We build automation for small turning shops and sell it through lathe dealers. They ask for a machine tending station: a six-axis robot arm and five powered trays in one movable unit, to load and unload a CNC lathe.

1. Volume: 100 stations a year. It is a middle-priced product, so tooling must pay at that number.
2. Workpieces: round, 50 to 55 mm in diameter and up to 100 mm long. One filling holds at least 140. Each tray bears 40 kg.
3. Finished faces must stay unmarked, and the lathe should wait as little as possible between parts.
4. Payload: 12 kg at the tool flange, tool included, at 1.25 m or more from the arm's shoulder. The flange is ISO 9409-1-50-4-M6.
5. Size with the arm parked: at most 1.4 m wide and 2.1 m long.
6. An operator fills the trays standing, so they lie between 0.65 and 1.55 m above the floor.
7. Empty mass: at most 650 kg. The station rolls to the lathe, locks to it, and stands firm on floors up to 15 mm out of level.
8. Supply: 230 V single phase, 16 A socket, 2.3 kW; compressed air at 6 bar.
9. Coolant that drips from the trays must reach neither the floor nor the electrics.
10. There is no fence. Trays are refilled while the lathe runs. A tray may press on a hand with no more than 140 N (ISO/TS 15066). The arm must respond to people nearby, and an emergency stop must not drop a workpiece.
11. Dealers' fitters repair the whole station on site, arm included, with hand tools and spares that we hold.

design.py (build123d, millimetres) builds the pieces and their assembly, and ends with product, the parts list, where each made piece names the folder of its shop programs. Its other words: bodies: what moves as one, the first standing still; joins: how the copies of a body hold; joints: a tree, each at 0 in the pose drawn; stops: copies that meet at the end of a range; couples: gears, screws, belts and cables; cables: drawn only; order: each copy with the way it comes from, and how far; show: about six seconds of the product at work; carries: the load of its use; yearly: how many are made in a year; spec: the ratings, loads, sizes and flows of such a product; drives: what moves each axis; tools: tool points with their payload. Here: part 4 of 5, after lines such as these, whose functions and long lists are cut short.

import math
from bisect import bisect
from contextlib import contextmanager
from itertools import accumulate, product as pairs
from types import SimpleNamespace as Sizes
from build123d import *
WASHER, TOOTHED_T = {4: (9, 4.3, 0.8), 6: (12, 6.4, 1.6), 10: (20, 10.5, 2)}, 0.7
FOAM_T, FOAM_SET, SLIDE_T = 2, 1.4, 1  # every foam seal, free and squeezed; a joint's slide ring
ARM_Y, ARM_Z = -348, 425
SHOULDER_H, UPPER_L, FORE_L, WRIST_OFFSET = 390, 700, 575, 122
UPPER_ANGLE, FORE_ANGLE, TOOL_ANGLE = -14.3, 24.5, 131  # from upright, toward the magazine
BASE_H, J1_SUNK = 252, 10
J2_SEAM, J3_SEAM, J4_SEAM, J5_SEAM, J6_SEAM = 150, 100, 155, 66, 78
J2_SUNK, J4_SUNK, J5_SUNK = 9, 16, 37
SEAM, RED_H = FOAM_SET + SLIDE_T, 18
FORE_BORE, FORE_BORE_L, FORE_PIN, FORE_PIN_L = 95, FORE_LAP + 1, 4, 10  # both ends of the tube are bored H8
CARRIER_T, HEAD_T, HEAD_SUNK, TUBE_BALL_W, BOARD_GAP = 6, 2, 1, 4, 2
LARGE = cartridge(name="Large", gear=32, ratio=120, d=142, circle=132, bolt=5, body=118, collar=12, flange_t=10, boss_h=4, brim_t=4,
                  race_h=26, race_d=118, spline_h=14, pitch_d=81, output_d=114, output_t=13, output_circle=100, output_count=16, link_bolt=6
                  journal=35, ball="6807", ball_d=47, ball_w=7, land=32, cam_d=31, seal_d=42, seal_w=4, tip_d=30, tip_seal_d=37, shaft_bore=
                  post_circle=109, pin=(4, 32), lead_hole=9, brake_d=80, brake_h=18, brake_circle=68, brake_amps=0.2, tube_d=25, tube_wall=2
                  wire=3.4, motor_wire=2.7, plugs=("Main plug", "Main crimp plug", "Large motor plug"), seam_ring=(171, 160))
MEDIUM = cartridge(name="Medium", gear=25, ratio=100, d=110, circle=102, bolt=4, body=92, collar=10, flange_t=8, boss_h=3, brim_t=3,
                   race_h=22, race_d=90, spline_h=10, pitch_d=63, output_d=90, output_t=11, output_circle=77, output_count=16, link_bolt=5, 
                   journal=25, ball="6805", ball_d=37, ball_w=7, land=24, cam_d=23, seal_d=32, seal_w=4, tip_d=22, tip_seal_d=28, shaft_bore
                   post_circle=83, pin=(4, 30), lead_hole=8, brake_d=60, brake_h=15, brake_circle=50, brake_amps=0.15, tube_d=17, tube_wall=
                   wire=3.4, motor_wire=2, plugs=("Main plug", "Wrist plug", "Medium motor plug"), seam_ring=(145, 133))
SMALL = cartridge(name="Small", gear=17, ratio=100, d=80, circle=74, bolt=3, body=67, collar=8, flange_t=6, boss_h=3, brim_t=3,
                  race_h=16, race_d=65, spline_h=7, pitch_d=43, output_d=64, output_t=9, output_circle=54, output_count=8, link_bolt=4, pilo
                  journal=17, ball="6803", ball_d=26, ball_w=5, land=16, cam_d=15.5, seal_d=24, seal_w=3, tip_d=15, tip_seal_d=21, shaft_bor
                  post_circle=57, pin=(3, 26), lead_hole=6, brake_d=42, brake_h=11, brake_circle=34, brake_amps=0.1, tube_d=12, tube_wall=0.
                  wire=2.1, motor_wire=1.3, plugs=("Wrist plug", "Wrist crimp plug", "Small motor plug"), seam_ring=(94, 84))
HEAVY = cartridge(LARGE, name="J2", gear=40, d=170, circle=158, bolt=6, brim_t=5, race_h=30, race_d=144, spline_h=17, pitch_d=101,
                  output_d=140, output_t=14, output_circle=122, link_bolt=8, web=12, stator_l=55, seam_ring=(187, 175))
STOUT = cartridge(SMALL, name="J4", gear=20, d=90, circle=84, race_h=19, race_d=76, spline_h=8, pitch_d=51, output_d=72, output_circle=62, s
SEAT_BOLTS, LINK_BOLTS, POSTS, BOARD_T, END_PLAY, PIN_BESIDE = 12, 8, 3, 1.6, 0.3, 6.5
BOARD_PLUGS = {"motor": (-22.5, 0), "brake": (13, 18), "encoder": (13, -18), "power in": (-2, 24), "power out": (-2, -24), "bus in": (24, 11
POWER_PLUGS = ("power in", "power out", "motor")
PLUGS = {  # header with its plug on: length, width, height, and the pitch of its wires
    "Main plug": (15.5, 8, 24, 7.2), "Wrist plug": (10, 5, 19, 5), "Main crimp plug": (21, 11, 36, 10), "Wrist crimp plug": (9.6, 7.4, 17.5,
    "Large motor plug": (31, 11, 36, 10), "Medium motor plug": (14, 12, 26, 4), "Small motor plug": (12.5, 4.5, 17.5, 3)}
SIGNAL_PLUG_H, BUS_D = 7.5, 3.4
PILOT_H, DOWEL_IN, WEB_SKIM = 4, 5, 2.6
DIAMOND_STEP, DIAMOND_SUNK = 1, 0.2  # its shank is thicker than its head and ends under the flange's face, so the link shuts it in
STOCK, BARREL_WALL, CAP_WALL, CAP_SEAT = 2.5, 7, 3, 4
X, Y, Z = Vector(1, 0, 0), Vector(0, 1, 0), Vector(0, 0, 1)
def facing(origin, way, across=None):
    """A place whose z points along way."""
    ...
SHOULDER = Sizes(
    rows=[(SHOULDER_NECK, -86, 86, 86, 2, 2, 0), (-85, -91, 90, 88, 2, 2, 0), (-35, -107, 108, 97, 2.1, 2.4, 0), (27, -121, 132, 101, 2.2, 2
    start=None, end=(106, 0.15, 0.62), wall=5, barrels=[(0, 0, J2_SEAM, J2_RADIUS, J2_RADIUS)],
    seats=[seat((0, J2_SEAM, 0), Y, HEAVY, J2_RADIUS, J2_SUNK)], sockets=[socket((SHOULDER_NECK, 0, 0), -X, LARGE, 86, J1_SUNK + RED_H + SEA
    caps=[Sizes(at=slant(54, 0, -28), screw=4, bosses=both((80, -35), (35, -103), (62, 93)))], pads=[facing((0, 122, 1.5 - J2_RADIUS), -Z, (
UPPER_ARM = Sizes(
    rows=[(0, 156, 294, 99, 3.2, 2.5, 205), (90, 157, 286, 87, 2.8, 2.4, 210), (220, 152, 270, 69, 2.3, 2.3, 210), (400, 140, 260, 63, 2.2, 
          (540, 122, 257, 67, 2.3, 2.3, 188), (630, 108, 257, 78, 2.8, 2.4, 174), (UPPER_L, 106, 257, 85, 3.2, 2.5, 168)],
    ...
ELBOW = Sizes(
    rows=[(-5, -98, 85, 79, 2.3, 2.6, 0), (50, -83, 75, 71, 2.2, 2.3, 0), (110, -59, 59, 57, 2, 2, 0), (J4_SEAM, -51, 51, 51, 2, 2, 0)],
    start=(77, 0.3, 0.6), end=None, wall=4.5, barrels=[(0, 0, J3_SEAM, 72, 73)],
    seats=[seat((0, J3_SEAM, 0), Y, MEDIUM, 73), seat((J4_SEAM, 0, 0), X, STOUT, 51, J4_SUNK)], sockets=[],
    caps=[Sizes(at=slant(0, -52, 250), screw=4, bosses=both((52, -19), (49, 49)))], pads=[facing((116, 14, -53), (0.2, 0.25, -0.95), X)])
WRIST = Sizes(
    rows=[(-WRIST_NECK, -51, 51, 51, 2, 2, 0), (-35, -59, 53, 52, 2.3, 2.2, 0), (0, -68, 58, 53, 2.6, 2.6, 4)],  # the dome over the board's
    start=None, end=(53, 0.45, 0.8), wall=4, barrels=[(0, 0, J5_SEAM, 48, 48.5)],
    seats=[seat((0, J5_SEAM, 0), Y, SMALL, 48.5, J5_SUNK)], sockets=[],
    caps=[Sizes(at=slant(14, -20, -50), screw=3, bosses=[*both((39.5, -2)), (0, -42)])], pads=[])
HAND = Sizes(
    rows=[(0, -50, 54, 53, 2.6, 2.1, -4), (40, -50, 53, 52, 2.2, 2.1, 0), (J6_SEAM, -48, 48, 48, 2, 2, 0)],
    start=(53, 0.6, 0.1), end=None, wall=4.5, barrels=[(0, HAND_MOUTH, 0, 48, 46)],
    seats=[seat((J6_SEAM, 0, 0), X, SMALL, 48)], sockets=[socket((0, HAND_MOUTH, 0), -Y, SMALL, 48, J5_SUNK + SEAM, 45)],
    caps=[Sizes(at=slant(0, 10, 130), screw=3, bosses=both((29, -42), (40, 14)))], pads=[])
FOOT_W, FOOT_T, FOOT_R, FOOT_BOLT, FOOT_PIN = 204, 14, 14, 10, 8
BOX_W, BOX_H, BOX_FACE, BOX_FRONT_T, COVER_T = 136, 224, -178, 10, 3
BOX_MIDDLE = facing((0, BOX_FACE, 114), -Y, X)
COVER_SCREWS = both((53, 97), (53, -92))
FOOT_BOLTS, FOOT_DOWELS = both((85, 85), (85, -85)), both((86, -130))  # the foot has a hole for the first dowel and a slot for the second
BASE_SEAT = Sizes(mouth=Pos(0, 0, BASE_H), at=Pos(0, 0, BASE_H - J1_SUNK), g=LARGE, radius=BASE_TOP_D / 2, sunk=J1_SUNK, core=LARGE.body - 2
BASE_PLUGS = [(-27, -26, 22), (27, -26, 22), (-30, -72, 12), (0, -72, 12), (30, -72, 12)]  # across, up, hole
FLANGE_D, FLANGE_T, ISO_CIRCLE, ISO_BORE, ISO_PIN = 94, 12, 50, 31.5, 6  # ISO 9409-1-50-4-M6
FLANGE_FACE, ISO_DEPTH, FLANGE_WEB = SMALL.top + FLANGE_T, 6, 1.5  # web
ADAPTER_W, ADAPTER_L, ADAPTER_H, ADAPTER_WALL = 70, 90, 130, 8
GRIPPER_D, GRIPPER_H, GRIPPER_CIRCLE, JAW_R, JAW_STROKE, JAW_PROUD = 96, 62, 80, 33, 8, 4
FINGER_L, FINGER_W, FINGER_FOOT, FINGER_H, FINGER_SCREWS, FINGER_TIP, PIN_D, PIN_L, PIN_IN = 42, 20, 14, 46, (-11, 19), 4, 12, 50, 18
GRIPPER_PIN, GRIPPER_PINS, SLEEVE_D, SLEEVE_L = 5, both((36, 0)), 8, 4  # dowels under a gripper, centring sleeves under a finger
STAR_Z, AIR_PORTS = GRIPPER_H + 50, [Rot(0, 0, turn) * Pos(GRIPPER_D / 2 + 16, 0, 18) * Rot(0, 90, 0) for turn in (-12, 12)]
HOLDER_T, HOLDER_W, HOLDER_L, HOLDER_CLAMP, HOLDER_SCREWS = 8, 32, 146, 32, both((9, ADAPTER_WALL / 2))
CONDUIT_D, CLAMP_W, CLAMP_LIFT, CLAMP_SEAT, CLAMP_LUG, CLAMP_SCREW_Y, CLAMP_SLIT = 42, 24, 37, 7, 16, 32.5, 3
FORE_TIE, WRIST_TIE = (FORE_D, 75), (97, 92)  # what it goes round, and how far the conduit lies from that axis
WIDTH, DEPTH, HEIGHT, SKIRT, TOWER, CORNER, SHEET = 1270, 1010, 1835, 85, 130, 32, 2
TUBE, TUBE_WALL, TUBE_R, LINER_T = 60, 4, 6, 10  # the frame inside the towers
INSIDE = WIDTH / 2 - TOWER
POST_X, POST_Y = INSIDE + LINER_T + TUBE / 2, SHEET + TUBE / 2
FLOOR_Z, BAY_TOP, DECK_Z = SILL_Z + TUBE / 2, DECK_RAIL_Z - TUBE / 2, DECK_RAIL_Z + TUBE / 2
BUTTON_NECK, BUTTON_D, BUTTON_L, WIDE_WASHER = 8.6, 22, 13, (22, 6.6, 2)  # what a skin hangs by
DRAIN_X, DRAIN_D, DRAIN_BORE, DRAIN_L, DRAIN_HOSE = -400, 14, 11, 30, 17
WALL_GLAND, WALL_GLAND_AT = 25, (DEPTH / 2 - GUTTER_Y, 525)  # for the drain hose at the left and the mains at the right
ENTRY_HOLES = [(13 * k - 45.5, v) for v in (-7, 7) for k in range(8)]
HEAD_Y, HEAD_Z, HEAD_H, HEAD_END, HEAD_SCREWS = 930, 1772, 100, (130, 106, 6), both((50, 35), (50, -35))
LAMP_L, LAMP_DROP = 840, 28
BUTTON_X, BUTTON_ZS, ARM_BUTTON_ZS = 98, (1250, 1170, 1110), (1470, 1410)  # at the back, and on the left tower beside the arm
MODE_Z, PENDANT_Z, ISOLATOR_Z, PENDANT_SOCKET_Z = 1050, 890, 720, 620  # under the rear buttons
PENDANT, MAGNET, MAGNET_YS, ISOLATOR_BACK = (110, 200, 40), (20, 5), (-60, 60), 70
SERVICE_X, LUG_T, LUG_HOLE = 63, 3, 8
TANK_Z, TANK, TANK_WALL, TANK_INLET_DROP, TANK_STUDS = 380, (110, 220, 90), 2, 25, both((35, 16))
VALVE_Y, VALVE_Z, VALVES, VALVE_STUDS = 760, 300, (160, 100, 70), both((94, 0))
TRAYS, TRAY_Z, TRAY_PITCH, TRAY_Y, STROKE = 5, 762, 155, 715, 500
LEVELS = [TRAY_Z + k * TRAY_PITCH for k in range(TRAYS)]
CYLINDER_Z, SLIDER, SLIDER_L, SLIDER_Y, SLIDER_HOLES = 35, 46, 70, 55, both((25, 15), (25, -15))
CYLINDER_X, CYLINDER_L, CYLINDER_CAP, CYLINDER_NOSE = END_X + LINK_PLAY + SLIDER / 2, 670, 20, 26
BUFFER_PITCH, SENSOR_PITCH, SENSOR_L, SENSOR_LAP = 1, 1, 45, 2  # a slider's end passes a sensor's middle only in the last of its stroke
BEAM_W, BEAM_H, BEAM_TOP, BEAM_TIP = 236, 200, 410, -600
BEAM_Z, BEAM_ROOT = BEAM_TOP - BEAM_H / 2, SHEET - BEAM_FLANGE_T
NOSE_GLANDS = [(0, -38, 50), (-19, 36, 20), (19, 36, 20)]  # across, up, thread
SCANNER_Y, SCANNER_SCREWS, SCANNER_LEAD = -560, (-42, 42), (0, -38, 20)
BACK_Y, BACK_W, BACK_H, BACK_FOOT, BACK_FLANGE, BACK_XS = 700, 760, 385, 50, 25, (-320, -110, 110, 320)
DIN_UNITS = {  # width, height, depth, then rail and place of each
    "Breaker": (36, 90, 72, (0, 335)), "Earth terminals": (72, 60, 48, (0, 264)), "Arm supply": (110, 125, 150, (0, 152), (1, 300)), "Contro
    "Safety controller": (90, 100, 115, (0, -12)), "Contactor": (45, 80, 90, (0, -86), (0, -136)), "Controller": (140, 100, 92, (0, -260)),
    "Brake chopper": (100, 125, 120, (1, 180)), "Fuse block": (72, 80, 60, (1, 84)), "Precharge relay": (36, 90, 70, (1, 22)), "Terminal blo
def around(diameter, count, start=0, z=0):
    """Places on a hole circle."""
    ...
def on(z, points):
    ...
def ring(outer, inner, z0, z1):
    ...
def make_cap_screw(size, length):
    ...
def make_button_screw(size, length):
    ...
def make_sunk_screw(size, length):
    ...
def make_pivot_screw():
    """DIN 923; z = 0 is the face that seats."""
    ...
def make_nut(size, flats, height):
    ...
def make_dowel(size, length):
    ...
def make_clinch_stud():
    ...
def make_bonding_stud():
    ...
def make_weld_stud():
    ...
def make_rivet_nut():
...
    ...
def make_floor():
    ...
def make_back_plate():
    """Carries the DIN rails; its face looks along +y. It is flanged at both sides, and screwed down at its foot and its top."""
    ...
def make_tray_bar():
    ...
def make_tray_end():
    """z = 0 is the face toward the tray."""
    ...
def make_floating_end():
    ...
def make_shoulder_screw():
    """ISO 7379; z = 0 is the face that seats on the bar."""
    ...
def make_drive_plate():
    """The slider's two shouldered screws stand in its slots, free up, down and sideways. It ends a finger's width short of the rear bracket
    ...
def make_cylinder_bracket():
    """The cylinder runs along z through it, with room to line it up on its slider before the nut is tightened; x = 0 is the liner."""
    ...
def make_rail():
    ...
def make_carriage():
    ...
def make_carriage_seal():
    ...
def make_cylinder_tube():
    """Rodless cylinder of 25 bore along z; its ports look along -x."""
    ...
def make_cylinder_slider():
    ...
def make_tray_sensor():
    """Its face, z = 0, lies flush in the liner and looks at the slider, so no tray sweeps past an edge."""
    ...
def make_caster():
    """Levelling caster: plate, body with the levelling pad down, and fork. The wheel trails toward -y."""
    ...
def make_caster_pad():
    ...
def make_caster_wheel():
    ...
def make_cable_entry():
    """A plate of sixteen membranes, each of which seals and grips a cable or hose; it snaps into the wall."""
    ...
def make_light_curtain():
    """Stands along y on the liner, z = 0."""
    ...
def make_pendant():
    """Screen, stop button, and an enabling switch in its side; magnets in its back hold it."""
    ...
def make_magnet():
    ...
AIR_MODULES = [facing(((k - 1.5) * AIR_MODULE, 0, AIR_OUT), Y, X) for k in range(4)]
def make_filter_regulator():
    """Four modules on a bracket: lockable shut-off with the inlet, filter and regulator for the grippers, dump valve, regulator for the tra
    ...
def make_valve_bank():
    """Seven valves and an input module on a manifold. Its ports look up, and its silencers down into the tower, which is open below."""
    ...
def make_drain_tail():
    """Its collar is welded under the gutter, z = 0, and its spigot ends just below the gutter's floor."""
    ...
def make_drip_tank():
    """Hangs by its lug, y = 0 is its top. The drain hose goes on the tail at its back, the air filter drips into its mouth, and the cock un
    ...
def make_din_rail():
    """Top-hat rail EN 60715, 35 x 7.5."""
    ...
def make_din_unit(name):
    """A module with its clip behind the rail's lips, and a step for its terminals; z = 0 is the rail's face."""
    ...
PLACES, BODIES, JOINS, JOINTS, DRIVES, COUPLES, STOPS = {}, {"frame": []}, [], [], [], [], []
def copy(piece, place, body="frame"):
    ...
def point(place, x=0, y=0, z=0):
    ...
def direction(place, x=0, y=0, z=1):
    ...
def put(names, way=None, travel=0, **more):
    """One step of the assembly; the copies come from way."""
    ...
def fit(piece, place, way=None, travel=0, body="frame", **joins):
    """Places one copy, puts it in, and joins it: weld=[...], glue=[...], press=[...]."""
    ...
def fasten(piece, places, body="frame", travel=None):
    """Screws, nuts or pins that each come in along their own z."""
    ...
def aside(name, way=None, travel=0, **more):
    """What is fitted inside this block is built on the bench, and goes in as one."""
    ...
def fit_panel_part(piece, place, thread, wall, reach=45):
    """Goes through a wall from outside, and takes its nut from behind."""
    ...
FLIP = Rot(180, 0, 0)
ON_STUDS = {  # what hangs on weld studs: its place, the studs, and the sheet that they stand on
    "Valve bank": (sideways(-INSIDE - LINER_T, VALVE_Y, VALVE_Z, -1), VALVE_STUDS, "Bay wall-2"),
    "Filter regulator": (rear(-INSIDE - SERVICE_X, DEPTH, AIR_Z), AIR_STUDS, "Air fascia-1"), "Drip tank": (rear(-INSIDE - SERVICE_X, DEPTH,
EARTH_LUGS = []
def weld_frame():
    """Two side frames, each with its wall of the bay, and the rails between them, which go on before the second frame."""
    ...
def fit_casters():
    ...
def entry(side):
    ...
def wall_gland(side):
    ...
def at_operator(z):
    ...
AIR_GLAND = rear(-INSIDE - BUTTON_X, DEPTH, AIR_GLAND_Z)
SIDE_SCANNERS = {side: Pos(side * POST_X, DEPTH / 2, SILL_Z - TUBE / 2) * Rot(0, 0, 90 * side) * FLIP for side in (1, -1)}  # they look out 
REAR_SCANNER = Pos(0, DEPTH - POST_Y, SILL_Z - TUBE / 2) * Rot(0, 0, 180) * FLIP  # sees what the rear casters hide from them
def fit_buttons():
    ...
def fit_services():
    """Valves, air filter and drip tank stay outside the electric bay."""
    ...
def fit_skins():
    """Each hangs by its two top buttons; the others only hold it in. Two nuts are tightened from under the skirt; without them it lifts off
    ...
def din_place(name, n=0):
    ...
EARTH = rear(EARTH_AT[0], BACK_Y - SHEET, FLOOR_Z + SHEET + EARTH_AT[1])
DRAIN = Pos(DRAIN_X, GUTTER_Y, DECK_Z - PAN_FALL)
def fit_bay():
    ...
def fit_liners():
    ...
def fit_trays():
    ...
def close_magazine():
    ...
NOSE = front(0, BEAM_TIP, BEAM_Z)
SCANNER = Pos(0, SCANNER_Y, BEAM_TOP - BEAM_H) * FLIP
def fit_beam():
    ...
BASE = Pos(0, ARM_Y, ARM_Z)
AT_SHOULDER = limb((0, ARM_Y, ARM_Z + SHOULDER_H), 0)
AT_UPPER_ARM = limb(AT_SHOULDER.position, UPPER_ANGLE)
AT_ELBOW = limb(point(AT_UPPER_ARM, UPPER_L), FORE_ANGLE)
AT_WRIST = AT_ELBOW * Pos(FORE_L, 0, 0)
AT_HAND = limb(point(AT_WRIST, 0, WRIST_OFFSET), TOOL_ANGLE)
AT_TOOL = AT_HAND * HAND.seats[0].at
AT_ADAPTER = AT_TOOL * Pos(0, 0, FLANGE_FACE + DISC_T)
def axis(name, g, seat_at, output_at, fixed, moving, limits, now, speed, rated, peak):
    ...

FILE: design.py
# The ranges are the arm's own. In the station the controller keeps J2 off beam and towers, and keeps to what the conduit allows: of its 2,870 mm past the nose,
# the lowest tray takes 2,810, full reach to either side 2,670, and half a turn of J1, J4, J5 or J6 2,650 at most
AXES = [axis("J1", LARGE, BASE * BASE_SEAT.at, AT_SHOULDER * SHOULDER.sockets[0].at, "frame", "shoulder", (-360, 360), 0, 120, 281, 430),
        axis("J2", HEAVY, AT_SHOULDER * SHOULDER.seats[0].at * Rot(0, 0, -90), AT_UPPER_ARM * UPPER_ARM.sockets[0].at, "shoulder", "upper arm", (-170, 170), -UPPER_ANGLE, 120, 382, 570),
        axis("J3", MEDIUM, AT_ELBOW * ELBOW.seats[0].at * Rot(0, 0, 90), AT_UPPER_ARM * UPPER_ARM.sockets[1].at, "elbow", "upper arm", (-160, 160), UPPER_ANGLE - FORE_ANGLE, 150, 140, 204),
        axis("J4", STOUT, AT_ELBOW * ELBOW.seats[1].at, AT_ELBOW * ELBOW.seats[1].at, "elbow", "forearm", (-360, 360), 0, 180, 43, 70),
        axis("J5", SMALL, AT_WRIST * WRIST.seats[0].at * Rot(0, 0, 90), AT_HAND * HAND.sockets[0].at, "forearm", "hand", (-360, 360), FORE_ANGLE - TOOL_ANGLE, 180, 43, 70),
        axis("J6", SMALL, AT_TOOL, AT_TOOL, "hand", "tool", (-360, 360), 0, 180, 43, 55)]
JOINT_SCREWS = {  # seat, output, link; all with threadlocker
    "J2": ("M6x55", "M6x35", "M8x25"), "Large": ("M5x50", "M5x30", "M6x22"), "Medium": ("M4x40", "M4x25", "M5x18"), "J4": ("M3x35", "M3x20", "M4x14"), "Small": ("M3x30", "M3x20", "M4x14")}


def board_of(joint):
    return joint.at * Pos(0, 0, joint.g.board) * FLIP


def plug_of(joint, name):
    return board_of(joint) * Pos(0, 0, BOARD_T) * plug_at(joint.g, name)


def build_cartridge(joint):
    g, at, out, fixed, moving, rotor = joint.g, joint.at, joint.out, joint.fixed, joint.moving, f"{joint.name} rotor"
    ahead, back, named, shared = direction(at), direction(at, z=-1), lambda part: f"{g.name} {part}", lambda part: f"{g.kin.name} {part}"
    motor = named if g.stator_l != g.kin.stator_l else shared
    behind = Pos(0, 0, g.tail - g.kin.tail)  # a longer motor moves all behind it
    posts = lambda z: [at * p * FLIP for p in around(g.post_circle, POSTS, 0, z)]
    bearing = lambda kind, z, body: [copy(shared(f"{kind} bearing outer"), at * Pos(0, 0, z), fixed), copy(shared(f"{kind} bearing inner"), at * Pos(0, 0, z), body)]
    housing = fit(named("motor housing"), at, body=fixed)
    stator = fit(motor("stator"), at, back, g.stator_l + 10, fixed, glue=[housing])
    first = put(bearing("ball", g.floor, rotor), back, g.stator_l + 20)
    with aside(f"{joint.name} shaft", back, g.top - g.tail):
        shaft = fit(named("rotor shaft"), at, body=rotor)
        magnets = fit(motor("rotor"), at, back, -g.shaft_end + 5, rotor, glue=[shaft])
    with aside(f"{joint.name} rear plate", back, g.brake_h + 20):
        rear_plate = fit(shared("rear plate"), at * behind, body=fixed)
        second = put(bearing("ball", g.rear_ball, rotor), ahead, g.ball_w + 3)
        fit(shared("lead bush"), at * behind * lead_way(g), back, 10, fixed, press=[rear_plate])
        pins = fasten("Dowel {}x{}".format(*g.pin), [at * p * FLIP for p in carrier_pins(g, g.tail)], fixed, 10)
    fasten(shared("spacer"), posts(g.back), fixed, 14)
    brake = put([copy(shared("brake"), at * behind, fixed), copy(shared("brake disc"), at * behind, rotor)], back, g.brake_h + 20)
    fasten("Cap screw M3x14", [at * p * FLIP for p in around(g.brake_circle, 3, 0, g.back - 7)], fixed, g.brake_h + 10)
    fit(shared("motor encoder ring"), at * behind, back, 10, rotor, glue=[shaft])
    fit(shared("lip seal"), at * Pos(0, 0, g.nose - g.seal_w), ahead, g.spline_top, fixed, press=[housing])
    gear = put([copy(named("flexspline"), at, fixed), copy(named("output bearing outer"), at, fixed), copy(named("output bearing inner"), out, moving),
                copy(named("circular spline"), out, moving), copy(named("wave generator"), at, rotor)], ahead, g.spline_top)
    with aside(f"{joint.name} output", ahead, g.top - g.tube_end + 10):
        flange = fit(named("output flange"), out, body=moving)
        fit(f"Diamond pin {g.dowel}x10", out * Pos(g.dowel_r, 0, g.top - DOWEL_IN - DIAMOND_SUNK), ahead, 10, moving, press=[flange])
        if moving != "tool":  # no wire passes J6
            fit(shared("mouth bush"), out * Pos(0, 0, g.top - g.kin.top), ahead, 10, moving, press=[flange])
        fit(shared("tip seal"), out * Pos(0, 0, g.lid + g.seal_w) * FLIP, back, 10, moving, press=[flange])
        sleeve = fit(named("cable tube"), out, back, 20, moving, glue=[flange])
    fasten(f"Cap screw {JOINT_SCREWS[g.name][1]}", [out * p for p in output_bolts(g, g.top - g.bolt - 1)], moving)
    fit(shared("output encoder ring"), out * behind, back, 14, moving, glue=[sleeve])
    with aside(f"{joint.name} carrier", back, 14):
        carrier = fit(shared("encoder carrier"), at * Pos(0, 0, g.carrier - CARRIER_T), body=fixed)
        third = put(bearing("tube", g.tube_end, moving), ahead, 10)
        fit(shared("read head"), at * behind, ahead, 10, fixed, glue=[carrier])
    fasten("Board sleeve", posts(g.board + BOARD_GAP), fixed, 5)
    with aside(f"{joint.name} board", back, 10):
        board = fit(shared("drive board"), board_of(joint), body=fixed)
        for piece, name in zip(g.plugs, POWER_PLUGS):
            fit(piece, plug_of(joint, name), back, 10, fixed, solder=[board])
    fasten("Cap screw M3x16", posts(g.board - BOARD_T), fixed)
    JOINS.extend([a, b, "press"] for a, b in ((first[0], housing), (second[0], rear_plate), (third[0], carrier), (first[1], shaft), (second[1], shaft), (third[1], sleeve),
                                              (brake[1], shaft), (gear[4], shaft), *((pin, rear_plate) for pin in pins)))
    parent, child = (moving, fixed) if joint.name == "J3" else (fixed, moving)
    JOINTS.append({"name": joint.name, "type": "hinge", "on": parent, "moves": child, "at": point(at, z=g.race + g.race_h / 2), "axis": ahead, "range": joint.range})
    JOINTS.append({"name": rotor, "type": "hinge", "on": fixed, "moves": rotor, "at": point(at), "axis": ahead})
    turns = g.ratio + 1  # the flexspline stands, and the circular spline is the output
    COUPLES.append({"follows": rotor, "drive": joint.name, "ratio": turns if parent == fixed else -turns, "between": [gear[4], gear[3 if parent == fixed else 0]], "unit": True})
    DRIVES.append({"joint": joint.name, "by": [stator, magnets], "rated": joint.rated, "peak": joint.peak, "speed": joint.speed, "brake": True})


def fit_cartridge(joint):
    g = joint.g
    with aside(joint.name, direction(joint.at), PLUGS[g.plugs[2]][2] + 10 - g.board + J5_SUNK):
        build_cartridge(joint)
    fasten(f"Cap screw {JOINT_SCREWS[g.name][0]}", [joint.at * p for p in joint_bolts(g, g.race + g.race_h)], joint.fixed)


def screw_to_output(joint, web=None):
    g = joint.g
    fasten(f"Cap screw {JOINT_SCREWS[g.name][2]}", [joint.out * p for p in link_bolts(g, g.top + (web or g.web))], joint.moving)


def fit_seal(joint, mouth, on_copy):
    """Foam and slide ring, on the mouth round a cartridge."""
    foam = fit(f"{joint.g.name} seam ring", mouth, direction(mouth), 80, joint.fixed, glue=[on_copy])
    fit(f"{joint.g.name} slide ring", mouth * Pos(0, 0, FOAM_SET), direction(mouth), 80, joint.fixed, glue=[foam])


def fit_cap(name, at, cap, body):
    with aside(f"{name} cap", direction(at * cap.at), 60):
        lid = fit(f"{name} cap", at, body=body)
        fit(f"{name} gasket", at * cap.at, direction(at * cap.at, z=-1), 5, body, glue=[lid])
    fasten(f"Cap screw M{cap.screw}x{2 * cap.screw + 4}", [at * cap.at * p for p in on(CAP_SEAT, cap.bosses)], body, 50)


COVER = BASE * BOX_MIDDLE * Pos(0, 0, COVER_T)
CLAMPS = [("shoulder", AT_SHOULDER * SHOULDER.pads[0]), *[("upper arm", AT_UPPER_ARM * pad) for pad in UPPER_ARM.pads], ("elbow", AT_ELBOW * ELBOW.pads[0]),
          ("tool", AT_ADAPTER * HOLDER_FACE * Pos(0, HOLDER_CLAMP, HOLDER_T) * Rot(0, 0, 57))]
TIES = [AT_ELBOW * facing((388, 0, 0), X, Y), AT_WRIST * facing((0, J5_SEAM - 6.5, 0), Y, Z) * Rot(0, 0, -120)]


def fit_arm():
    j1, j2, j3, j4, j5, j6 = AXES
    fit("Base", BASE, Z, 30)
    fasten("Cap screw M10x40", [BASE * p for p in on(FOOT_T - 1, FOOT_BOLTS)])
    fit_cartridge(j1)
    red = fit("Base ring", BASE * BASE_SEAT.mouth, Z, 70, glue=["Base-1"])
    fit_seal(j1, BASE * Pos(0, 0, BASE_H + RED_H), red)
    fit("Shoulder", AT_SHOULDER, Z, 60, "shoulder")
    screw_to_output(j1)
    fit_cartridge(j2)
    fit_seal(j2, AT_SHOULDER * SHOULDER.seats[0].mouth, "Shoulder-1")
    fit("Upper arm", AT_UPPER_ARM, X, 90, "upper arm")
    screw_to_output(j2)
    with aside("elbow", -X, 80):
        elbow = fit("Elbow", AT_ELBOW, body="elbow")
        fit_cartridge(j3)
        fit_cartridge(j4)
        fit_seal(j3, j3.at, elbow)
        fit_seal(j4, AT_ELBOW * ELBOW.seats[1].mouth, elbow)
    screw_to_output(j3)
    along = direction(j4.at)
    red = fit("Forearm ring", j4.out, along, 60, "forearm")
    screw_to_output(j4)
    fit("Forearm tube", AT_WRIST, along, 50, "forearm", glue=[red])
    JOINS.extend([pin, red, "press"] for pin in fasten(f"Dowel {FORE_PIN}x{FORE_PIN_L}", [j4.out * p * Pos(0, 0, -FORE_PIN_L - 0.1) for p in fore_pins()], "forearm"))
    wrist = fit("Wrist", AT_WRIST, along, 40, "forearm")
    JOINS.extend([pin, wrist, "press"] for pin in fasten(f"Dowel {FORE_PIN}x{FORE_PIN_L}", [AT_WRIST * wrist_pin() * Pos(0, 0, -FORE_PIN_L - 0.1)], "forearm"))
    fasten("Sunk screw M4x10", [AT_WRIST * p for p in fore_screws()], "forearm")
    fit_cartridge(j5)
    fit_seal(j5, AT_WRIST * WRIST.seats[0].mouth, wrist)
    hand = fit("Hand", AT_HAND, X, 30, "hand")
    screw_to_output(j5)
    fit_cartridge(j6)
    fit_seal(j6, j6.at, hand)
    fit("Tool flange", AT_TOOL, direction(AT_TOOL), 60, "tool")
    screw_to_output(j6, FLANGE_T - 5)
    for name, at, cap, body in (("Shoulder", AT_SHOULDER, SHOULDER.caps[0], "shoulder"), ("Lower arm", AT_UPPER_ARM, UPPER_ARM.caps[0], "upper arm"),
                                ("Upper arm", AT_UPPER_ARM, UPPER_ARM.caps[1], "upper arm"), ("Elbow", AT_ELBOW, ELBOW.caps[0], "elbow"),
                                ("Wrist", AT_WRIST, WRIST.caps[0], "forearm"), ("Hand", AT_HAND, HAND.caps[0], "hand")):
        fit_cap(name, at, cap, body)
    with aside("base cover", -Y, 40):
        fit("Base cover", BASE * BOX_MIDDLE)
        for u, v, thread in BASE_PLUGS:
            fit_panel_part("Arm plug" if thread > 12 else "Service socket", COVER * Pos(u, v, 0), thread, COVER_T)
    fasten("Button screw M4x12", [COVER * p for p in on(0, COVER_SCREWS)])


def fit_tool():
    out, face = direction(AT_TOOL), AT_TOOL * Pos(0, 0, FLANGE_FACE)
    fit("Dowel 6x30", face * iso_pin(-10)[0], out, 20, "tool", press=["Tool flange-1"])
    fit("Tool disc", face, out, 30, "tool")
    fit("Gripper adapter", AT_ADAPTER, out, 20, "tool")
    fasten("Cap screw M6x30", [AT_ADAPTER * p for p in iso_bolts(ADAPTER_WALL)], "tool", ADAPTER_H + 30)
    for letter, mount in zip("AB", GRIPPER_FACES):
        at = AT_ADAPTER * mount
        jaws = [(f"jaw {letter}{k}", at * way * Pos(JAW_R, 0, GRIPPER_H + JAW_PROUD)) for k, way in enumerate(JAW_WAYS, 1)]
        with aside(f"gripper {letter}", direction(at), 20):
            gripper, *masters = put([copy("Gripper", at, "tool"), *[copy("Jaw", place, jaw) for jaw, place in jaws]])
            JOINS.extend([pin, gripper, "press"] for pin in fasten("Dowel 5x10", [at * p * FLIP for p in on(5, GRIPPER_PINS)], "tool"))
        fasten("Cap screw M6x30", [at * p for p in around(GRIPPER_CIRCLE, 3, 90, 22)], "tool", 140)
        for (jaw, place), master in zip(jaws, masters):
            fasten("Centring sleeve", [place * Pos(x, 0, -SLEEVE_L / 2) for x in FINGER_SCREWS], jaw, 8)
            with aside(f"finger of {jaw}", direction(at), 80):
                finger, pin_at = fit("Finger", place, body=jaw), place * Pos(FINGER_TIP, 0, FINGER_H - PIN_IN)
                pin = fit("Finger pin" if letter == "A" else "Soft pin", pin_at, direction(at), 25, jaw, press=[finger])
                if letter == "B":
                    fit("Pin sleeve", pin_at, direction(at), 35, jaw, glue=[pin])
            fasten("Cap screw M5x25", [place * Pos(x, 0, FINGER_FOOT) for x in FINGER_SCREWS], jaw)
            JOINTS.append({"name": jaw, "type": "slide", "on": "tool", "moves": jaw, "at": point(place), "axis": direction(place, -1, 0, 0), "range": [0, JAW_STROKE]})
            DRIVES.append({"joint": jaw, "by": [gripper, master], "rated": 330, "peak": 330, "speed": 60})  # one piston and wedge move all three jaws together
    holder = AT_ADAPTER * HOLDER_FACE
    fit("Conduit holder", holder, direction(holder), 30, "tool")
    fasten("Cap screw M4x16", [holder * p for p in on(HOLDER_T, HOLDER_SCREWS)], "tool")
    clamp = CLAMPS[-1][1]
    with aside("clamp", direction(clamp), 20):
        fit("Conduit clamp", clamp, body="tool")
        lugs = [clamp * Pos(0, CLAMP_SCREW_Y, CLAMP_LIFT) * way * Pos(0, 0, CLAMP_LUG / 2) for way in (Rot(), FLIP)]
        fasten("Washer M4", lugs, "tool", 5)
        fasten("Cap screw M4x25", [lugs[0] * Pos(0, 0, WASHER[4][2])], "tool")
        fasten("Nyloc nut M4", [lugs[1] * Pos(0, 0, WASHER[4][2])], "tool", 10)
    for body, at in CLAMPS:
        if body != "tool":
            fit("Conduit guide", at, direction(at), 20, body)
        fasten("Washer M6", [at * Pos(0, 0, CLAMP_SEAT)], body, 70)
        fasten("Cap screw M6x16" if body == "tool" else "Cap screw M6x20", [at * Pos(0, 0, CLAMP_SEAT + WASHER[6][2])], body, 70)
    for piece, at, link in zip(("Forearm tie", "Wrist tie"), TIES, ("Forearm tube-1", "Wrist-1")):
        JOINS.append([put(copy(piece, at, "forearm"), in_place="tied"), link, "tie"])


for stage in (weld_frame, fit_casters, fit_buttons, fit_services, fit_skins, fit_bay, fit_liners, fit_trays, close_magazine, fit_beam, fit_arm, fit_tool):
    stage()


# ================================================================ Cables and hoses
BLACK, GREY, RED_WIRE, BLUE, EARTH_WIRE, AIR = "black rubber", "grey plastic", "red plastic", "blue plastic", "green plastic", "white plastic"
BEND = 3.6  # times the diameter
HERE = Pos()


def via(body, place, *points):
    return [(body, (place * Pos(*p)).position) for p in points]


def fixed(*points):
    return via("frame", HERE, *points)


def cable(d, finish, stops):
    return {"d": d, "finish": finish, "through": [[body, [round(v, 2) for v in at], [round(v, 4) for v in way.normalized()]] for body, at, way in stops]}


def laid(d, finish, corners):
    """Runs straight from corner to corner, with a bend at each."""
    stops = [(*corners[0], corners[1][1] - corners[0][1])]
    for k, ((_, before), (body, here), (_, after)) in enumerate(zip(corners, corners[1:], corners[2:])):
        come, go = here - before, after - here
        share = min(come.length / (2 if k else 1.05), go.length / (2 if k < len(corners) - 3 else 1.05))
        cut = min(BEND * d * math.tan(math.radians(come.get_angle(go)) / 2) + d / 2, share)
        stops += [(body, at, way) for at, way in ((here - come.normalized() * cut, come), (here + go.normalized() * cut, go)) if (at - stops[-1][1]).length > 0.3]
    return cable(d, finish, stops + [(*corners[-1], corners[-1][1] - corners[-2][1])])


def slung(d, finish, stops):
    """Hangs in one curve through its points; a stop with a direction is a clamp."""
    chords = [(b[1] - a[1]).normalized() for a, b in zip(stops, stops[1:])]
    return cable(d, finish, [stop if len(stop) > 2 else (*stop, chords[max(k - 1, 0)] + chords[min(k, len(chords) - 1)]) for k, stop in enumerate(stops)])


def held(body, place, way=(0, 0, 1)):
    return [(body, place.position, Vector(direction(place, *way)))]


def over_plug(height, d):
    """How far from the board a wire can turn, that leaves a plug of that height straight up."""
    return BOARD_T + height + (BEND + 0.5) * d

def arm_cables():
    """Plus, minus and the bus go from board to board through the hollow joints."""
    j1, j2, j3, j4, j5, j6 = AXES
    for plug, pin, turn, finish in (("power", -1, 270, RED_WIRE), ("power", 1, 30, BLACK), ("bus", 0, 150, GREY)):
        size = lambda joint: joint.g.wire if pin else BUS_D

        def at_plug(joint, end, d):
            _, _, height, pitch = PLUGS[joint.g.plugs[end == "out"]] if pin else (0, 0, SIGNAL_PLUG_H, 0)
            return via(joint.fixed, plug_of(joint, f"{plug} {end}"), (pin * pitch / 2, 0, height * abs(pin)), (pin * pitch / 2, 0, over_plug(height, d) - BOARD_T))

        def through(joint, over):
            """Down the cable tube, from the height of the place over."""
            g = joint.g
            x, y, _ = point(Rot(0, 0, turn), g.tube_d / 5)
            u, v, _ = point(joint.out.inverse() * board_of(joint), x, y)
            high = (board_of(joint).inverse() * Pos(over[-1][1])).position.Z
            return via(joint.fixed, board_of(joint), (x, y, high), (x, y, 0)) + via(joint.moving, joint.out, (u, v, g.top), (u, v, g.top + g.web + g.tube_d - 2))

        leaving = lambda joint, to: at_plug(joint, "out", size(to))
        onward = lambda joint, to: leaving(joint, to) + through(joint, leaving(joint, to))
        into = lambda joint: at_plug(joint, "in", size(joint))[::-1]
        socket_at = COVER * Pos(*BASE_PLUGS[bool(pin)][:2], -16)
        under = into(j1)[1][1]
        yield laid(size(j1), finish, via("frame", socket_at, (4 * pin, 0, 0), (4 * pin, 0, -50)) + fixed((under.X, under.Y, socket_at.position.Z)) + into(j1)[1:])
        yield laid(size(j2), finish, onward(j1, j2) + into(j2))
        yield laid(size(j3), finish, onward(j2, j3) + via("upper arm", AT_UPPER_ARM, *[(x, y, 5 * pin) for x, y in ((110, 230), (400, 200), (610, 190))]) + through(j3, into(j3)[:1])[::-1] + into(j3))
        yield laid(size(j4), finish, leaving(j3, j4) + via("elbow", AT_ELBOW, (22, -1, 2 * pin - 18) if pin else (45, 6, 4)) + into(j4))
        yield laid(size(j5), finish, onward(j4, j5) + via("forearm", AT_WRIST, *[(x, y, 11 + 3.5 * pin) for x, y in ((-58, -31), (-38, -45), (-18, -56))]) + into(j5))
        yield laid(size(j6), finish, onward(j5, j6) + via("hand", AT_HAND, (-13 - 3 * abs(pin), -20, 6 * pin)) + into(j6))


def joint_leads(joint):
    """Three motor wires, the brake's twin lead and the encoder's flat cable come round the board's edge."""
    g, body, board = joint.g, joint.fixed, board_of(joint)
    _, _, height, pitch = PLUGS[g.plugs[2]]
    edge, rise = g.board_d / 2 - 2.5, over_plug(height, g.motor_wire)
    x, y = on_board(g, *BOARD_PLUGS["motor"])
    for k in (-1, 0, 1):
        side, hole = k * (g.motor_wire + 0.1), lead_way(g).position.X
        yield laid(g.motor_wire, BLACK, via(body, joint.at, (hole, -side, g.tail + 4), (hole, -side, g.back - 3), (-edge, -side, g.board + 2)) +
                   via(body, board, (-edge, side, rise), (x, pitch * k, rise), (x, pitch * k, BOARD_T + height)))
    for plug, turn, d, start, z in (("brake", 60, 1.1, g.brake_d / 2, g.brake_back + 3), ("encoder", 300, 0.5, g.head_d / 2, g.head - HEAD_T / 2)):
        x, y, rise = *on_board(g, *BOARD_PLUGS[plug]), over_plug(SIGNAL_PLUG_H, d)
        yield laid(d, BLUE, via(body, board * Rot(0, 0, turn), (start, 0, g.board - z), (edge, 0, g.board - z), (edge, 0, rise)) + via(body, board, (x, y, rise), (x, y, BOARD_T)))


def outside_cables():
    shoulder, upper, top, elbow, tool = (held(body, at * Pos(0, 0, CLAMP_LIFT), (1, 0, 0)) for body, at in CLAMPS)
    ties = [held("forearm", at * Pos(0, -apart, 2.5), way) for at, (_, apart), way in zip(TIES, (FORE_TIE, WRIST_TIE), ((0, 0, 1), (-0.4, 0, 1)))]
    end = CLAMPS[-1][1] * Pos(CLAMP_W, 0, CLAMP_LIFT)
    yield slung(CONDUIT_D, BLACK, held("frame", NOSE * Pos(*NOSE_GLANDS[0][:2], 0)) + held("frame", NOSE * Pos(*NOSE_GLANDS[0][:2], 24)) +
                fixed((0, -678, 335), (0, -680, 475), (-3, -648, 628)) + via("shoulder", HERE, (-8, -580, 745), (40, -495, 785)) + shoulder +
                via("upper arm", HERE, (235, -480, 862), (285, -466, 964)) + upper + via("upper arm", HERE, (236, -560, 1258), (212, -606, 1395)) + top +
                via("elbow", HERE, (-16, -659, 1486), (-41, -654, 1534), (-14, -622, 1590)) + elbow + via("forearm", HERE, (-30, -488, 1765)) + ties[0] +
                via("forearm", HERE, (2, -385, 1985)) + ties[1] + via("hand", HERE, (150, -305, 2100), (203, -290, 2020), (186, -268, 1925)) + tool + held("tool", end, (1, 0, 0)))
    for k, (side, mount) in enumerate(zip((1, -1), GRIPPER_FACES)):
        at = AT_ADAPTER * mount
        for n, port in enumerate(AIR_PORTS):
            yield slung(6, AIR, held("tool", end * Pos(0, 7 - 14 * k, 7 - 14 * n), (1, 0, 0)) + via("tool", AT_ADAPTER, (112 + 6 * n, 8 + 30 * side, 88 + 8 * n)) +
                        via("tool", AT_ADAPTER, (116 - 8 * n, 66 * side, 80 - 18 * (n != k))) + held("tool", at * port, (0, 0, -1)))
        switch = at * JAW_WAYS[2] * Rot(0, 0, 32) * Pos(GRIPPER_D / 2 + 3, 0, GRIPPER_H - 26)
        yield laid(3, BLACK, via("tool", end, (0, 15 * side, 0), (30, 15 * side, 0)) + via("tool", AT_ADAPTER, (70, side * 44, 65 + side * 55)) + via("tool", switch, (0, 0, -25), (0, 0, 0)))


def terminal(name, k, top=True, n=0):
    """A module's k-th terminal, and the place in the wiring channel over or under it."""
    width, height, depth = DIN_UNITS[name][:3]
    count = width // 9
    across, out, side = (k % count - (count - 1) / 2) * 9, 0.7 * depth - 8 - 12 * (k // count), 1 if top else -1
    return via("frame", din_place(name, n), (across, side * height / 2, out), (across, side * (90 + 4 * (k % 3)), out))


def low(name, k, n=0):
    return terminal(name, k, False, n)


def behind(piece, depth, k=0, across=0):
    return via("frame", PLACES[piece][k], (across, 0, -depth), (across, 0, -depth - 60))


def link(d, finish, start, end):
    return laid(d, finish, start + end[::-1])


def from_front(d, finish, start, side, lane, end):
    """Past the back plate's edge, then along it."""
    (_, at), (_, last), x = start[-1], end[-1], side * (BACK_W / 2 + 20 + 16 * lane)
    return link(d, finish, start + fixed((x, BACK_Y - 150, at.Z), (x, BACK_Y + 170, at.Z), (last.X, BACK_Y + 170, last.Z)), end)


def down_tower(start, lane):
    """Down behind the skin, to below the deck."""
    _, at = start[-1]
    x = math.copysign(POST_X + TUBE / 2 + 7 + 7 * lane, at.X)
    return start[:-1] + fixed((x, at.Y, at.Z), (x, at.Y, BAY_TOP - 20))


MEMBRANES = {side: iter(ENTRY_HOLES) for side in (1, -1)}


def membrane(side, x):
    """From the tower at x into the bay, through a membrane of its own."""
    _, y, z = point(entry(side), *next(MEMBRANES[side]))
    return fixed((x, y, z), (side * (INSIDE - 50), y, z))


def into_bay(d, finish, start, end, x=None):
    (_, at), (_, last) = start[-1], end[-1]
    side = round(math.copysign(1, at.X))
    return link(d, finish, start + membrane(side, x or at.X) + fixed((side * (INSIDE - 70), BACK_Y + 200, last.Z), (last.X, BACK_Y + 200, last.Z)), end)


def from_tower(d, finish, start, lane, end):
    return into_bay(d, finish, down_tower(start, lane), end)


def valve_port(k):
    """The valve bank's k-th port or socket, and a place over it."""
    width, height, _ = VALVES
    across, out = width / 2 - 8 - 11 * (k // 2), 28 + 24 * (k % 2)
    return via("frame", ON_STUDS["Valve bank"][0], (across, height / 2, out), (across, height / 2 + 80, out))


def from_air_unit(module, out, height, u, v):
    """Up from a module of the service unit, and through the gland over it."""
    start = (ON_STUDS["Filter regulator"][0] * AIR_MODULES[module] * Pos(0, out, height)).position
    x, _, z = point(AIR_GLAND, u, v)
    return fixed(start, (x, start.Y, z), (x, DEPTH - 110, z))


SUPPLIES = [lambda k: low("Arm supply", k), lambda k: terminal("Arm supply", k, n=1), lambda k: low("Control supply", k)]


def mains_cables():
    """The inlet feeds nothing but the isolator."""
    def to_isolator(k):
        return via("frame", wall_gland(1), (4.5 * k, 0, -70), (4.5 * k, 0, BUTTON_X - LINER_T)) + via("frame", at_operator(ISOLATOR_Z), (0, -110, 12 * k - 45), (0, -32, 12 * k - 45))

    yield laid(8, GREY, behind("Mains inlet", 16) + fixed((INSIDE - 60, BACK_Y - 120, WALL_GLAND_AT[1])) + to_isolator(-1))
    breaker = terminal("Breaker", 0)
    yield link(8, GREY, to_isolator(1)[::-1] + via("frame", Pos(breaker[1][1]), (70, 0, 0)), breaker)
    earth, lug = lambda k: low("Earth terminals", k), lambda at, reach: via("frame", at, (0, 3, 8), (0, 3, reach))
    yield from_front(2.5, EARTH_WIRE, behind("Mains inlet", 16, across=8), 1, 4, earth(0))
    yield link(2.5, EARTH_WIRE, lug(EARTH, 40), earth(1))
    for k, at in enumerate(EARTH_LUGS):
        yield from_front(2.5, EARTH_WIRE, lug(at, 60), 1, 2 + k, earth(2 + k))
    yield link(2.5, EARTH_WIRE, terminal("Terminal block", 0), earth(4))
    for k, supply in enumerate(SUPPLIES):
        yield link(6, GREY, low("Breaker", k), supply(0))
        yield link(2.5, EARTH_WIRE, earth(5 + k), supply(1))


def in_beam(u, v):
    return fixed((u, BEAM_TIP + 250, BEAM_Z + v), (u, BACK_Y - 400, BEAM_Z + v))


def from_conduit(k):
    u, v = 7 * k - 14, NOSE_GLANDS[0][1]
    return via("frame", NOSE, (u, v, 0), (u, v, -90)) + in_beam(u, -14)


def bay_cables():
    """The low rails, the safety circuit and the inputs."""
    block_at, fuse = lambda k: terminal("Terminal block", k), lambda k: terminal("Fuse block", k)
    safe, safe_top = lambda k: low("Safety controller", k), lambda k: terminal("Safety controller", k)
    for k, supply in enumerate(SUPPLIES):
        yield link(4, RED_WIRE if k < 2 else BLUE, supply(3), fuse(k if k < 2 else 8))
        yield link(4, BLACK, supply(4), block_at(10 + k))
    chopper, precharge = lambda k: terminal("Brake chopper", k), lambda k: terminal("Precharge relay", k)
    for start, end in ((fuse(2), low("Contactor", 0)), (low("Contactor", 2), low("Contactor", 1, 1)), (low("Contactor", 2, 1), chopper(10)), (chopper(8), block_at(13)),
                       (low("Contactor", 7), precharge(0)), (precharge(2), chopper(9)), (fuse(3), safe(6)), (safe(19), block_at(14))):
        yield link(4, RED_WIRE, start, end)
    yield link(4, BLACK, chopper(7), block_at(15))
    for k, end in enumerate((safe(12), low("Controller", 12), block_at(16), block_at(17))):
        yield link(4, BLUE, fuse(9 + k), end)
    for k, end in enumerate((low("Contactor", 4), low("Contactor", 4, 1), low("Controller", 0))):
        yield link(4, BLUE, safe(k), end)
    yield link(4, BLUE, low("Controller", 2), precharge(3))
    for start, k in ((low("Controller", 8), 18), (safe(18), 1)):
        yield link(4, GREY, start, block_at(k))
    yield from_front(4, BLUE, via("frame", PLACES["Filter fan"][0], (0, 0, -60), (0, 0, -110)), 1, 0, block_at(19))
    for k, (piece, depth, n, end) in enumerate((("Data socket", 24, 0, low("Controller", 3)), ("Data socket", 24, 1, low("Controller", 4)),
                                                ("Signal socket", 16, 0, low("Controller", 5)), ("Signal socket", 16, 0, safe(7)))):
        yield from_front(7, GREY, behind(piece, depth, n), 1, 1 + k, end)

    y, z = LAMP_LEAD
    yield from_tower(4, BLUE, fixed((LAMP_L / 2, y, HEAD_Z - LAMP_DROP), (INSIDE - 45, y, HEAD_Z - LAMP_DROP), (INSIDE - 45, y, z), (INSIDE, y, z)), 6, block_at(5))
    yield from_tower(4, GREY, behind("Start button", 45), 3, terminal("Controller", 0))
    for k, (piece, n) in enumerate((("Stop button", 0), ("Stop button", 1), ("Reset button", 0), ("Release button", 0), ("Mode switch", 0))):
        yield from_tower(4, GREY, behind(piece, 45, n), 3, safe_top(3 + k))
    for d, across, end in ((5, -3, safe_top(8)), (6, 3, terminal("Controller", 1))):
        yield into_bay(d, GREY, via("frame", PLACES["Pendant socket"][0], (across, 0, -16), (across, 0, -120)), end)
    plug, pendant = PLACES["Pendant socket"][0] * Pos(0, 0, 48), PLACES["Teach pendant"][0] * Pos(0, -PENDANT[1] / 2, PENDANT[2] / 2)
    loop = via("frame", plug, (10, -60, 42), (30, -300, 45), (65, -390, 15), (90, -300, -15), (50, 0, -28))  # a spiral lead that draws out to 4 m
    yield slung(7, BLACK, held("frame", plug) + loop + held("frame", pendant, (0, 1, 0)))
    for k, side in enumerate((1, -1)):
        yield from_tower(5, GREY, fixed((side * INSIDE, *CURTAIN_LEAD), (side * POST_X, *CURTAIN_LEAD)), 5, safe_top(1 + k))
    for n in range(2 * TRAYS):
        yield link(4, GREY, down_tower(behind("Tray sensor", SENSOR_L, n), n // 2), valve_port(16 + n))
    for k, (d, end) in enumerate(((6, terminal("Controller", 2)), (4, safe_top(9)))):
        yield into_bay(d, GREY, valve_port(14 + k), end, -INSIDE - BUTTON_X)
    yield into_bay(4, BLUE, from_air_unit(2, 12, 45, 0, -6.3), safe_top(0))

    for (u, v, _), socket_at, side, end in zip(NOSE_GLANDS[1:], BASE_PLUGS, (-1, 1), (block_at(3), block_at(8))):
        plug = COVER * Pos(*socket_at[:2], 48)
        x, y, z = plug.position
        yield slung(13, BLACK, held("frame", plug) + fixed((x, y - 45, z - 22), (x, y - 76, z - 100)) + held("frame", NOSE * Pos(u, v, 24), (0, 0, -1)) + held("frame", NOSE * Pos(u, v, -8), (0, 0, -1)))
        yield from_front(13, BLACK, via("frame", NOSE, (u, v, -8), (u, v, -90)) + in_beam(0.7 * u, 14), side, 5, end)
    yield from_front(5, BLACK, from_conduit(4), -1, 4, low("Controller", 10))
    gland, *side_glands = PLACES["Floor gland"]
    yield slung(6, GREY, held("frame", SCANNER * Pos(*SCANNER_LEAD), (0, -1, 0)) + fixed((0, -440, 150), (10, -308, 70), (100, -172, 40), (166, -26, 42), (184, 65, 85)) +
                held("frame", gland * Pos(0, 0, 24), (0, 0, -1)) + held("frame", gland * Pos(0, 0, -10), (0, 0, -1)))
    yield from_front(6, GREY, via("frame", gland, (0, 0, -10), (0, 0, -45)), 1, 6, safe(5))
    for k, ((side, at), gland) in enumerate(zip(SIDE_SCANNERS.items(), side_glands)):
        start = (at * Pos(*SCANNER_LEAD)).position
        yield from_front(6, GREY, fixed(start, (gland.position.X, start.Y, start.Z)) + via("frame", gland, (0, 0, -60)), side, 6, safe(3 + k))
    start, gland = (REAR_SCANNER * Pos(*SCANNER_LEAD)).position, side_glands[-1]
    yield from_front(6, GREY, fixed(start, (gland.position.X, gland.position.Y, start.Z)) + via("frame", gland, (0, 0, -75)), 1, 6, safe(8))


def hoses():
    """Air and drain. Those of the grippers and the drain cross the bay in one length."""
    for k, start in enumerate((from_air_unit(2, -10, 34, -4.5, 0), from_air_unit(3, 0, 34, 4.5, 0))):
        yield link(8, AIR, start, valve_port(26 + k))
    for k, level in enumerate(LEVELS):
        for n, y in enumerate(PORT_YS):
            yield link(6, AIR, down_tower(fixed((-CYLINDER_X - 24, y, level + CYLINDER_Z), (-POST_X, y, level + CYLINDER_Z)), k), valve_port(4 + 2 * k + n))
    for k in range(4):
        yield link(6, AIR, from_conduit(k) + membrane(-1, -INSIDE - BUTTON_X)[::-1], valve_port(k))
    _, y, z = wall_gland(-1).position
    tail = ON_STUDS["Drip tank"][0] * Pos(BUTTON_X - SERVICE_X, -TANK_INLET_DROP, -DRAIN_L)
    yield laid(DRAIN_HOSE, AIR, via("frame", DRAIN, (0, 0, -DRAIN_L)) + fixed((DRAIN_X, y, z), (tail.position.X, y, z)) + via("frame", tail, (0, 0, -120), (0, 0, 0)))


# Rails
#   230 V 16 A: inlet, one unbroken cable to the isolator, breaker with 30 mA residual current trip, the three supplies. With the isolator off, only the inlet, that cable
#     and the isolator's shrouded terminals are live. Earth terminals: inlet, studs on frame, back plate and connector panel, the supplies, and the terminal block's minus.
#     The terminal block carries 48 V and less; all minus poles meet there.
#   48 V 40 A (60 A peak), drives: two arm supplies in parallel, 30 A fuse, two contactors in series, brake chopper, terminal block, the right arm plug, then board to board.
#     The precharge relay fills the capacitors through its resistor before the second contactor closes. The chopper stays on the arm's side when both open.
#     To J3 the line is 4 mm2, on XT60 and Mini-Fit Sr plugs; behind a 15 A fuse on that board it is 1.5 mm2 on XT30, and from J4 on twice 0.75 mm2 on Micro-Fit and XT30.
#     J1 to J3 at rated torque and full speed draw 52 A; the controller holds the whole arm to 60 A for 2 s and to 30 A on average, and the three wrist joints together to 15 A on average.
#   48 V 1 A, brakes: own fuse ahead of the contactors, two contacts of the safety controller, the left arm plug, then a core of the bus cable. No board can hold a brake off without it.
#   24 V 10 A: control supply and fuse block; safety controller with its sensors and the valves 4 A, controller and pendant 2 A, fan and lamp 2 A, the arm's logic 1 A by a core of the bus cable.
#     A stop leaves it on, so boards and encoders keep their count; 12 V and 3.3 V are made from it on each board.
# Drivers and inputs
#   Motors J1 to J6 (peak 30, 30, 16, 7, 7, 7 A): the bridge of the joint's own board, three wires. Brakes (0.2, 0.15 or 0.1 A): that board's brake switch, twin lead.
#   Encoders (3.3 V; each counts its turns without power): that board's serial input, flat cable. The boards talk to both controllers by CAN, in the bus cable.
#   A 120 ohm plug in the last bus socket, at J6, ends that line; it is not drawn
#   Start button, pendant's screen, jaw switches (in the conduit), data and signal sockets, precharge relay, and by field bus the valve bank with the ten tray sensors: the controller.
#   Release button: while it is held, it feeds the brakes with the contactors open; the boards short their motors, so the arm can be pushed aside and sinks only slowly.
# Safety controller: each input acts on its own zone. It watches speed, place and torque of the arm by the two encoders and the current of each joint.
#   Emergency stop (two buttons, the pendant's, the lathe's): the drives brake, and the tray valves and the dump valve drop; 0.3 s later so do contactors and brake feed.
#     Only this latches. The reset button is heeded only while the scanners' inner fields are clear, so no one can stand unseen at the arm.
#   Four scanners, two fields each, see the floor all round: one from the beam's nose, one from under each tower, and one from under the lower rear rail.
#     Outer field, 3.2 m round J1: the arm slows to 250 mm/s, and stops on a contact of 140 N. It works on so while trays are refilled.
#     Inner field, 2.9 m round J1 but for the loading place behind the magazine: the arm stands under power until the field is clear.
#     The arm is always kept ahead of the towers' front, or between them ahead of the parked trays.
#   Light curtain: drops only the tray valves, until it is clear again. The arm goes on.
#   Lathe's door and spindle (signal socket): the arm may enter the lathe's space only while the door is open and the spindle stands. An open door stops nothing.
#   Mode switch at set-up: scanners and curtain are muted, and arm and trays move only while the pendant's enabling switch is held, the arm at 250 mm/s.
# Air: service unit, valve bank, then a hose to each cylinder port. Hoses are listed as cables, and all other passages lie inside bought units
#   Trays run on 2.5 bar both ways, 123 N, throttled on the exhaust to 50 mm/s. A dropped valve feeds both ports: the forces cancel, a caught hand pushes the tray away,
#   and the next stroke starts against a full chamber. The dump valve vents both chambers through it, and its soft start fills both at once.
#   The grippers run on 6 bar; their valves keep their state and their air, so a stop drops no workpiece.
CABLES = [*outside_cables(), *arm_cables(), *(lead for joint in AXES for lead in joint_leads(joint)), *mains_cables(), *bay_cables(), *hoses()]


def reach_to(y, z, tool_angle=90):
    """The joint angles that bring the wrist to (y, z), elbow back."""
    out, up = y - ARM_Y, z - ARM_Z - SHOULDER_H
    span = math.hypot(out, up)
    corner = lambda a, b, c: math.degrees(math.acos((a * a + b * b - c * c) / (2 * a * b)))
    upper = math.degrees(math.atan2(out, up)) - corner(UPPER_L, span, FORE_L)
    fore = upper + 180 - corner(UPPER_L, FORE_L, span)
    return {"J2": round(UPPER_ANGLE - upper, 1), "J3": round(FORE_ANGLE - UPPER_ANGLE - fore + upper, 1), "J5": round(TOOL_ANGLE - FORE_ANGLE - tool_angle + fore, 1)}


def jaws(letter, travel):
    return {f"jaw {letter}{k}": travel for k in (1, 2, 3)}


PICK_Y, PICK_Z = -34, LEVELS[-1] + 200
SHOW = [{"move": {f"tray {TRAYS}": STROKE, **reach_to(PICK_Y, PICK_Z + 110), "J1": -1, "J6": 90}, "seconds": 10, "steady": True},
        {"move": reach_to(PICK_Y, PICK_Z), "seconds": 0.4},
        {"move": jaws("A", JAW_STROKE), "seconds": 0.2},
        {"move": reach_to(PICK_Y, PICK_Z + 110), "seconds": 0.4},
        {"move": reach_to(-330, PICK_Z + 160), "seconds": 0.7},
        {"move": {**reach_to(-150, 1500), "J1": -110, "J4": 40, "J6": -60}, "seconds": 1.5},
        {"move": {**reach_to(200, 1350), "J4": 0, "J6": 0}, "seconds": 0.8},
        {"move": jaws("A", 0), "seconds": 0.2}]

# ================================================================ The product
def copies(piece, shape):
    return [place * shape for place in PLACES[piece]]


if __name__ == "__main__":
    assembly = Compound(children=[
        *copies("Post", make_post()),  # Post
        *copies("Side sill", make_side_sill()),  # Side sill
        *copies("Side rail", make_side_rail()),  # Side rail
        *copies("Top rail", make_top_rail()),  # Top rail
        *copies("Middle post", make_middle_post()),  # Middle post
        *copies("Bay wall", make_bay_wall()),  # Bay wall
        *copies("Sill", make_sill()),  # Sill
        *copies("Rear rail", make_rear_rail()),  # Rear rail
        *copies("Deck rail", make_deck_rail()),  # Deck rail
        *copies("Deck bearer", make_deck_bearer()),  # Deck bearer
        *copies("Beam pad", make_beam_pad()),  # Beam pad
        *copies("Weld stud", make_weld_stud()),  # Weld stud
        *copies("Toothed washer", make_toothed_washer()),  # Toothed washer
        *copies("Nut M6", make_nut(6, 10, 5.2)),  # Nut M6
        *copies("Floor", make_floor()),  # Floor
        *copies("Clinch nut", make_clinch_nut()),  # Clinch nut
        *copies("Stay", make_stay()),  # Stay
        *copies("Panel frame", make_panel_frame()),  # Panel frame
        *copies("Panel strip", make_panel_strip()),  # Panel strip
        *copies("Caster plate", make_caster_plate()),  # Caster plate
        *copies("Right fascia", make_right_fascia()),  # Right fascia
        *copies("Operator fascia", make_operator_fascia()),  # Operator fascia
        *copies("Tower top", make_tower_top()),  # Tower top
        *copies("Left fascia", make_left_fascia()),  # Left fascia
        *copies("Air fascia", make_air_fascia()),  # Air fascia
        *copies("Rivet nut", make_rivet_nut()),  # Rivet nut
        *copies("Dowel 8x16", make_dowel(8, 16)),  # Dowel 8x16
        *copies("Caster", make_caster()),  # Caster
        *copies("Caster pad", make_caster_pad()),  # Caster pad
        *copies("Caster wheel", make_caster_wheel()),  # Caster wheel
        *copies("Cap screw M8x16", make_cap_screw(8, 16)),  # Cap screw M8x16
        *copies("Stop button", make_button(40)),  # Stop button
        *copies("Lock nut M22", make_nut(22, 27, 4)),  # Lock nut M22
        *copies("Start button", make_button(22)),  # Start button
        *copies("Reset button", make_button(22)),  # Reset button
        *copies("Release button", make_button(22)),  # Release button
        *copies("Mode switch", make_mode_switch()),  # Mode switch
        *copies("Isolator", make_isolator()),  # Isolator
        *copies("Isolator body", make_isolator_body()),  # Isolator body
        *copies("Pendant socket", make_round_socket(22, 48)),  # Pendant socket
        *copies("Teach pendant", make_pendant()),  # Teach pendant
        *copies("Magnet", make_magnet()),  # Magnet
        *copies("Wall gland", make_gland(WALL_GLAND, DRAIN_HOSE + 1, 10)),  # Wall gland
        *copies("Valve bank", make_valve_bank()),  # Valve bank
        *copies("Filter regulator", make_filter_regulator()),  # Filter regulator
        *copies("Drip tank", make_drip_tank()),  # Drip tank
        *copies("Cable entry", make_cable_entry()),  # Cable entry
        *copies("Side skin", make_side_skin()),  # Side skin
        *copies("Bonding stud", make_bonding_stud()),  # Bonding stud
        *copies("Skin button", make_skin_button()),  # Skin button
        *copies("Wide washer", ring(*WIDE_WASHER[:2], 0, WIDE_WASHER[2])),  # Wide washer
        *copies("Washer M6", make_washer(6)),  # Washer M6
        *copies("Nyloc nut M6", make_nyloc_nut(6, 10, 5.2, 7)),  # Nyloc nut M6
        *copies("Floor gland", make_gland(16, 7, 10)),  # Floor gland
        *copies("Lock nut M16", make_nut(16, 21, 4)),  # Lock nut M16
        *copies("Back plate", make_back_plate()),  # Back plate
        *copies("Earth stud", make_clinch_stud()),  # Earth stud
        *copies("DIN rail", make_din_rail()),  # DIN rail
        *copies("Button screw M5x8", make_button_screw(5, 8)),  # Button screw M5x8
        *copies("Breaker", make_din_unit("Breaker")),  # Breaker
        *copies("Earth terminals", make_din_unit("Earth terminals")),  # Earth terminals
        *copies("Terminal block", make_din_unit("Terminal block")),  # Terminal block
        *copies("Arm supply", make_din_unit("Arm supply")),  # Arm supply
        *copies("Control supply", make_din_unit("Control supply")),  # Control supply
        *copies("Safety controller", make_din_unit("Safety controller")),  # Safety controller
        *copies("Contactor", make_din_unit("Contactor")),  # Contactor
        *copies("Controller", make_din_unit("Controller")),  # Controller
        *copies("Brake chopper", make_din_unit("Brake chopper")),  # Brake chopper
        *copies("Fuse block", make_din_unit("Fuse block")),  # Fuse block
        *copies("Precharge relay", make_din_unit("Precharge relay")),  # Precharge relay
        *copies("Button screw M5x10", make_button_screw(5, 10)),  # Button screw M5x10
        *copies("Deck", make_deck()),  # Deck
        *copies("Deck side", make_deck_side()),  # Deck side
        *copies("Drain tail", make_drain_tail()),  # Drain tail
        *copies("Button screw M4x10", make_button_screw(4, 10)),  # Button screw M4x10
        *copies("Liner", make_liner()),  # Liner
        *copies("Dowel 4x12", make_dowel(4, 12)),  # Dowel 4x12
        *copies("Rail", make_rail()),  # Rail
        *copies("Carriage", make_carriage()),  # Carriage
        *copies("Carriage seal", make_carriage_seal()),  # Carriage seal
        *copies("Cap screw M5x18", make_cap_screw(5, 18)),  # Cap screw M5x18
        *copies("Tray sensor", make_tray_sensor()),  # Tray sensor
        *copies("Lock nut M12", make_nut(12, 17, 4)),  # Lock nut M12
        *copies("Light curtain", make_light_curtain()),  # Light curtain
        *copies("Cap screw M6x20", make_cap_screw(6, 20)),  # Cap screw M6x20
        *copies("Button screw M6x25", make_button_screw(6, 25)),  # Button screw M6x25
        *copies("Cylinder tube", make_cylinder_tube()),  # Cylinder tube
        *copies("Cylinder slider", make_cylinder_slider()),  # Cylinder slider
        *copies("Cylinder bracket", make_cylinder_bracket()),  # Cylinder bracket
        *copies("Cylinder nut", make_nut(CYLINDER_NOSE, 32, 8)),  # Cylinder nut
        *copies("Tray bar", make_tray_bar()),  # Tray bar
        *copies("Floating end", make_floating_end()),  # Floating end
        *copies("Shoulder screw", make_shoulder_screw()),  # Shoulder screw
        *copies("Tray end", make_tray_end()),  # Tray end
        *copies("Sunk screw M8x40", make_sunk_screw(8, 40)),  # Sunk screw M8x40
        *copies("Drive plate", make_drive_plate()),  # Drive plate
        *copies("Cap screw M5x25", make_cap_screw(5, 25)),  # Cap screw M5x25
        *copies("Cap screw M5x30", make_cap_screw(5, 30)),  # Cap screw M5x30

        *copies("Pivot screw", make_pivot_screw()),  # Pivot screw
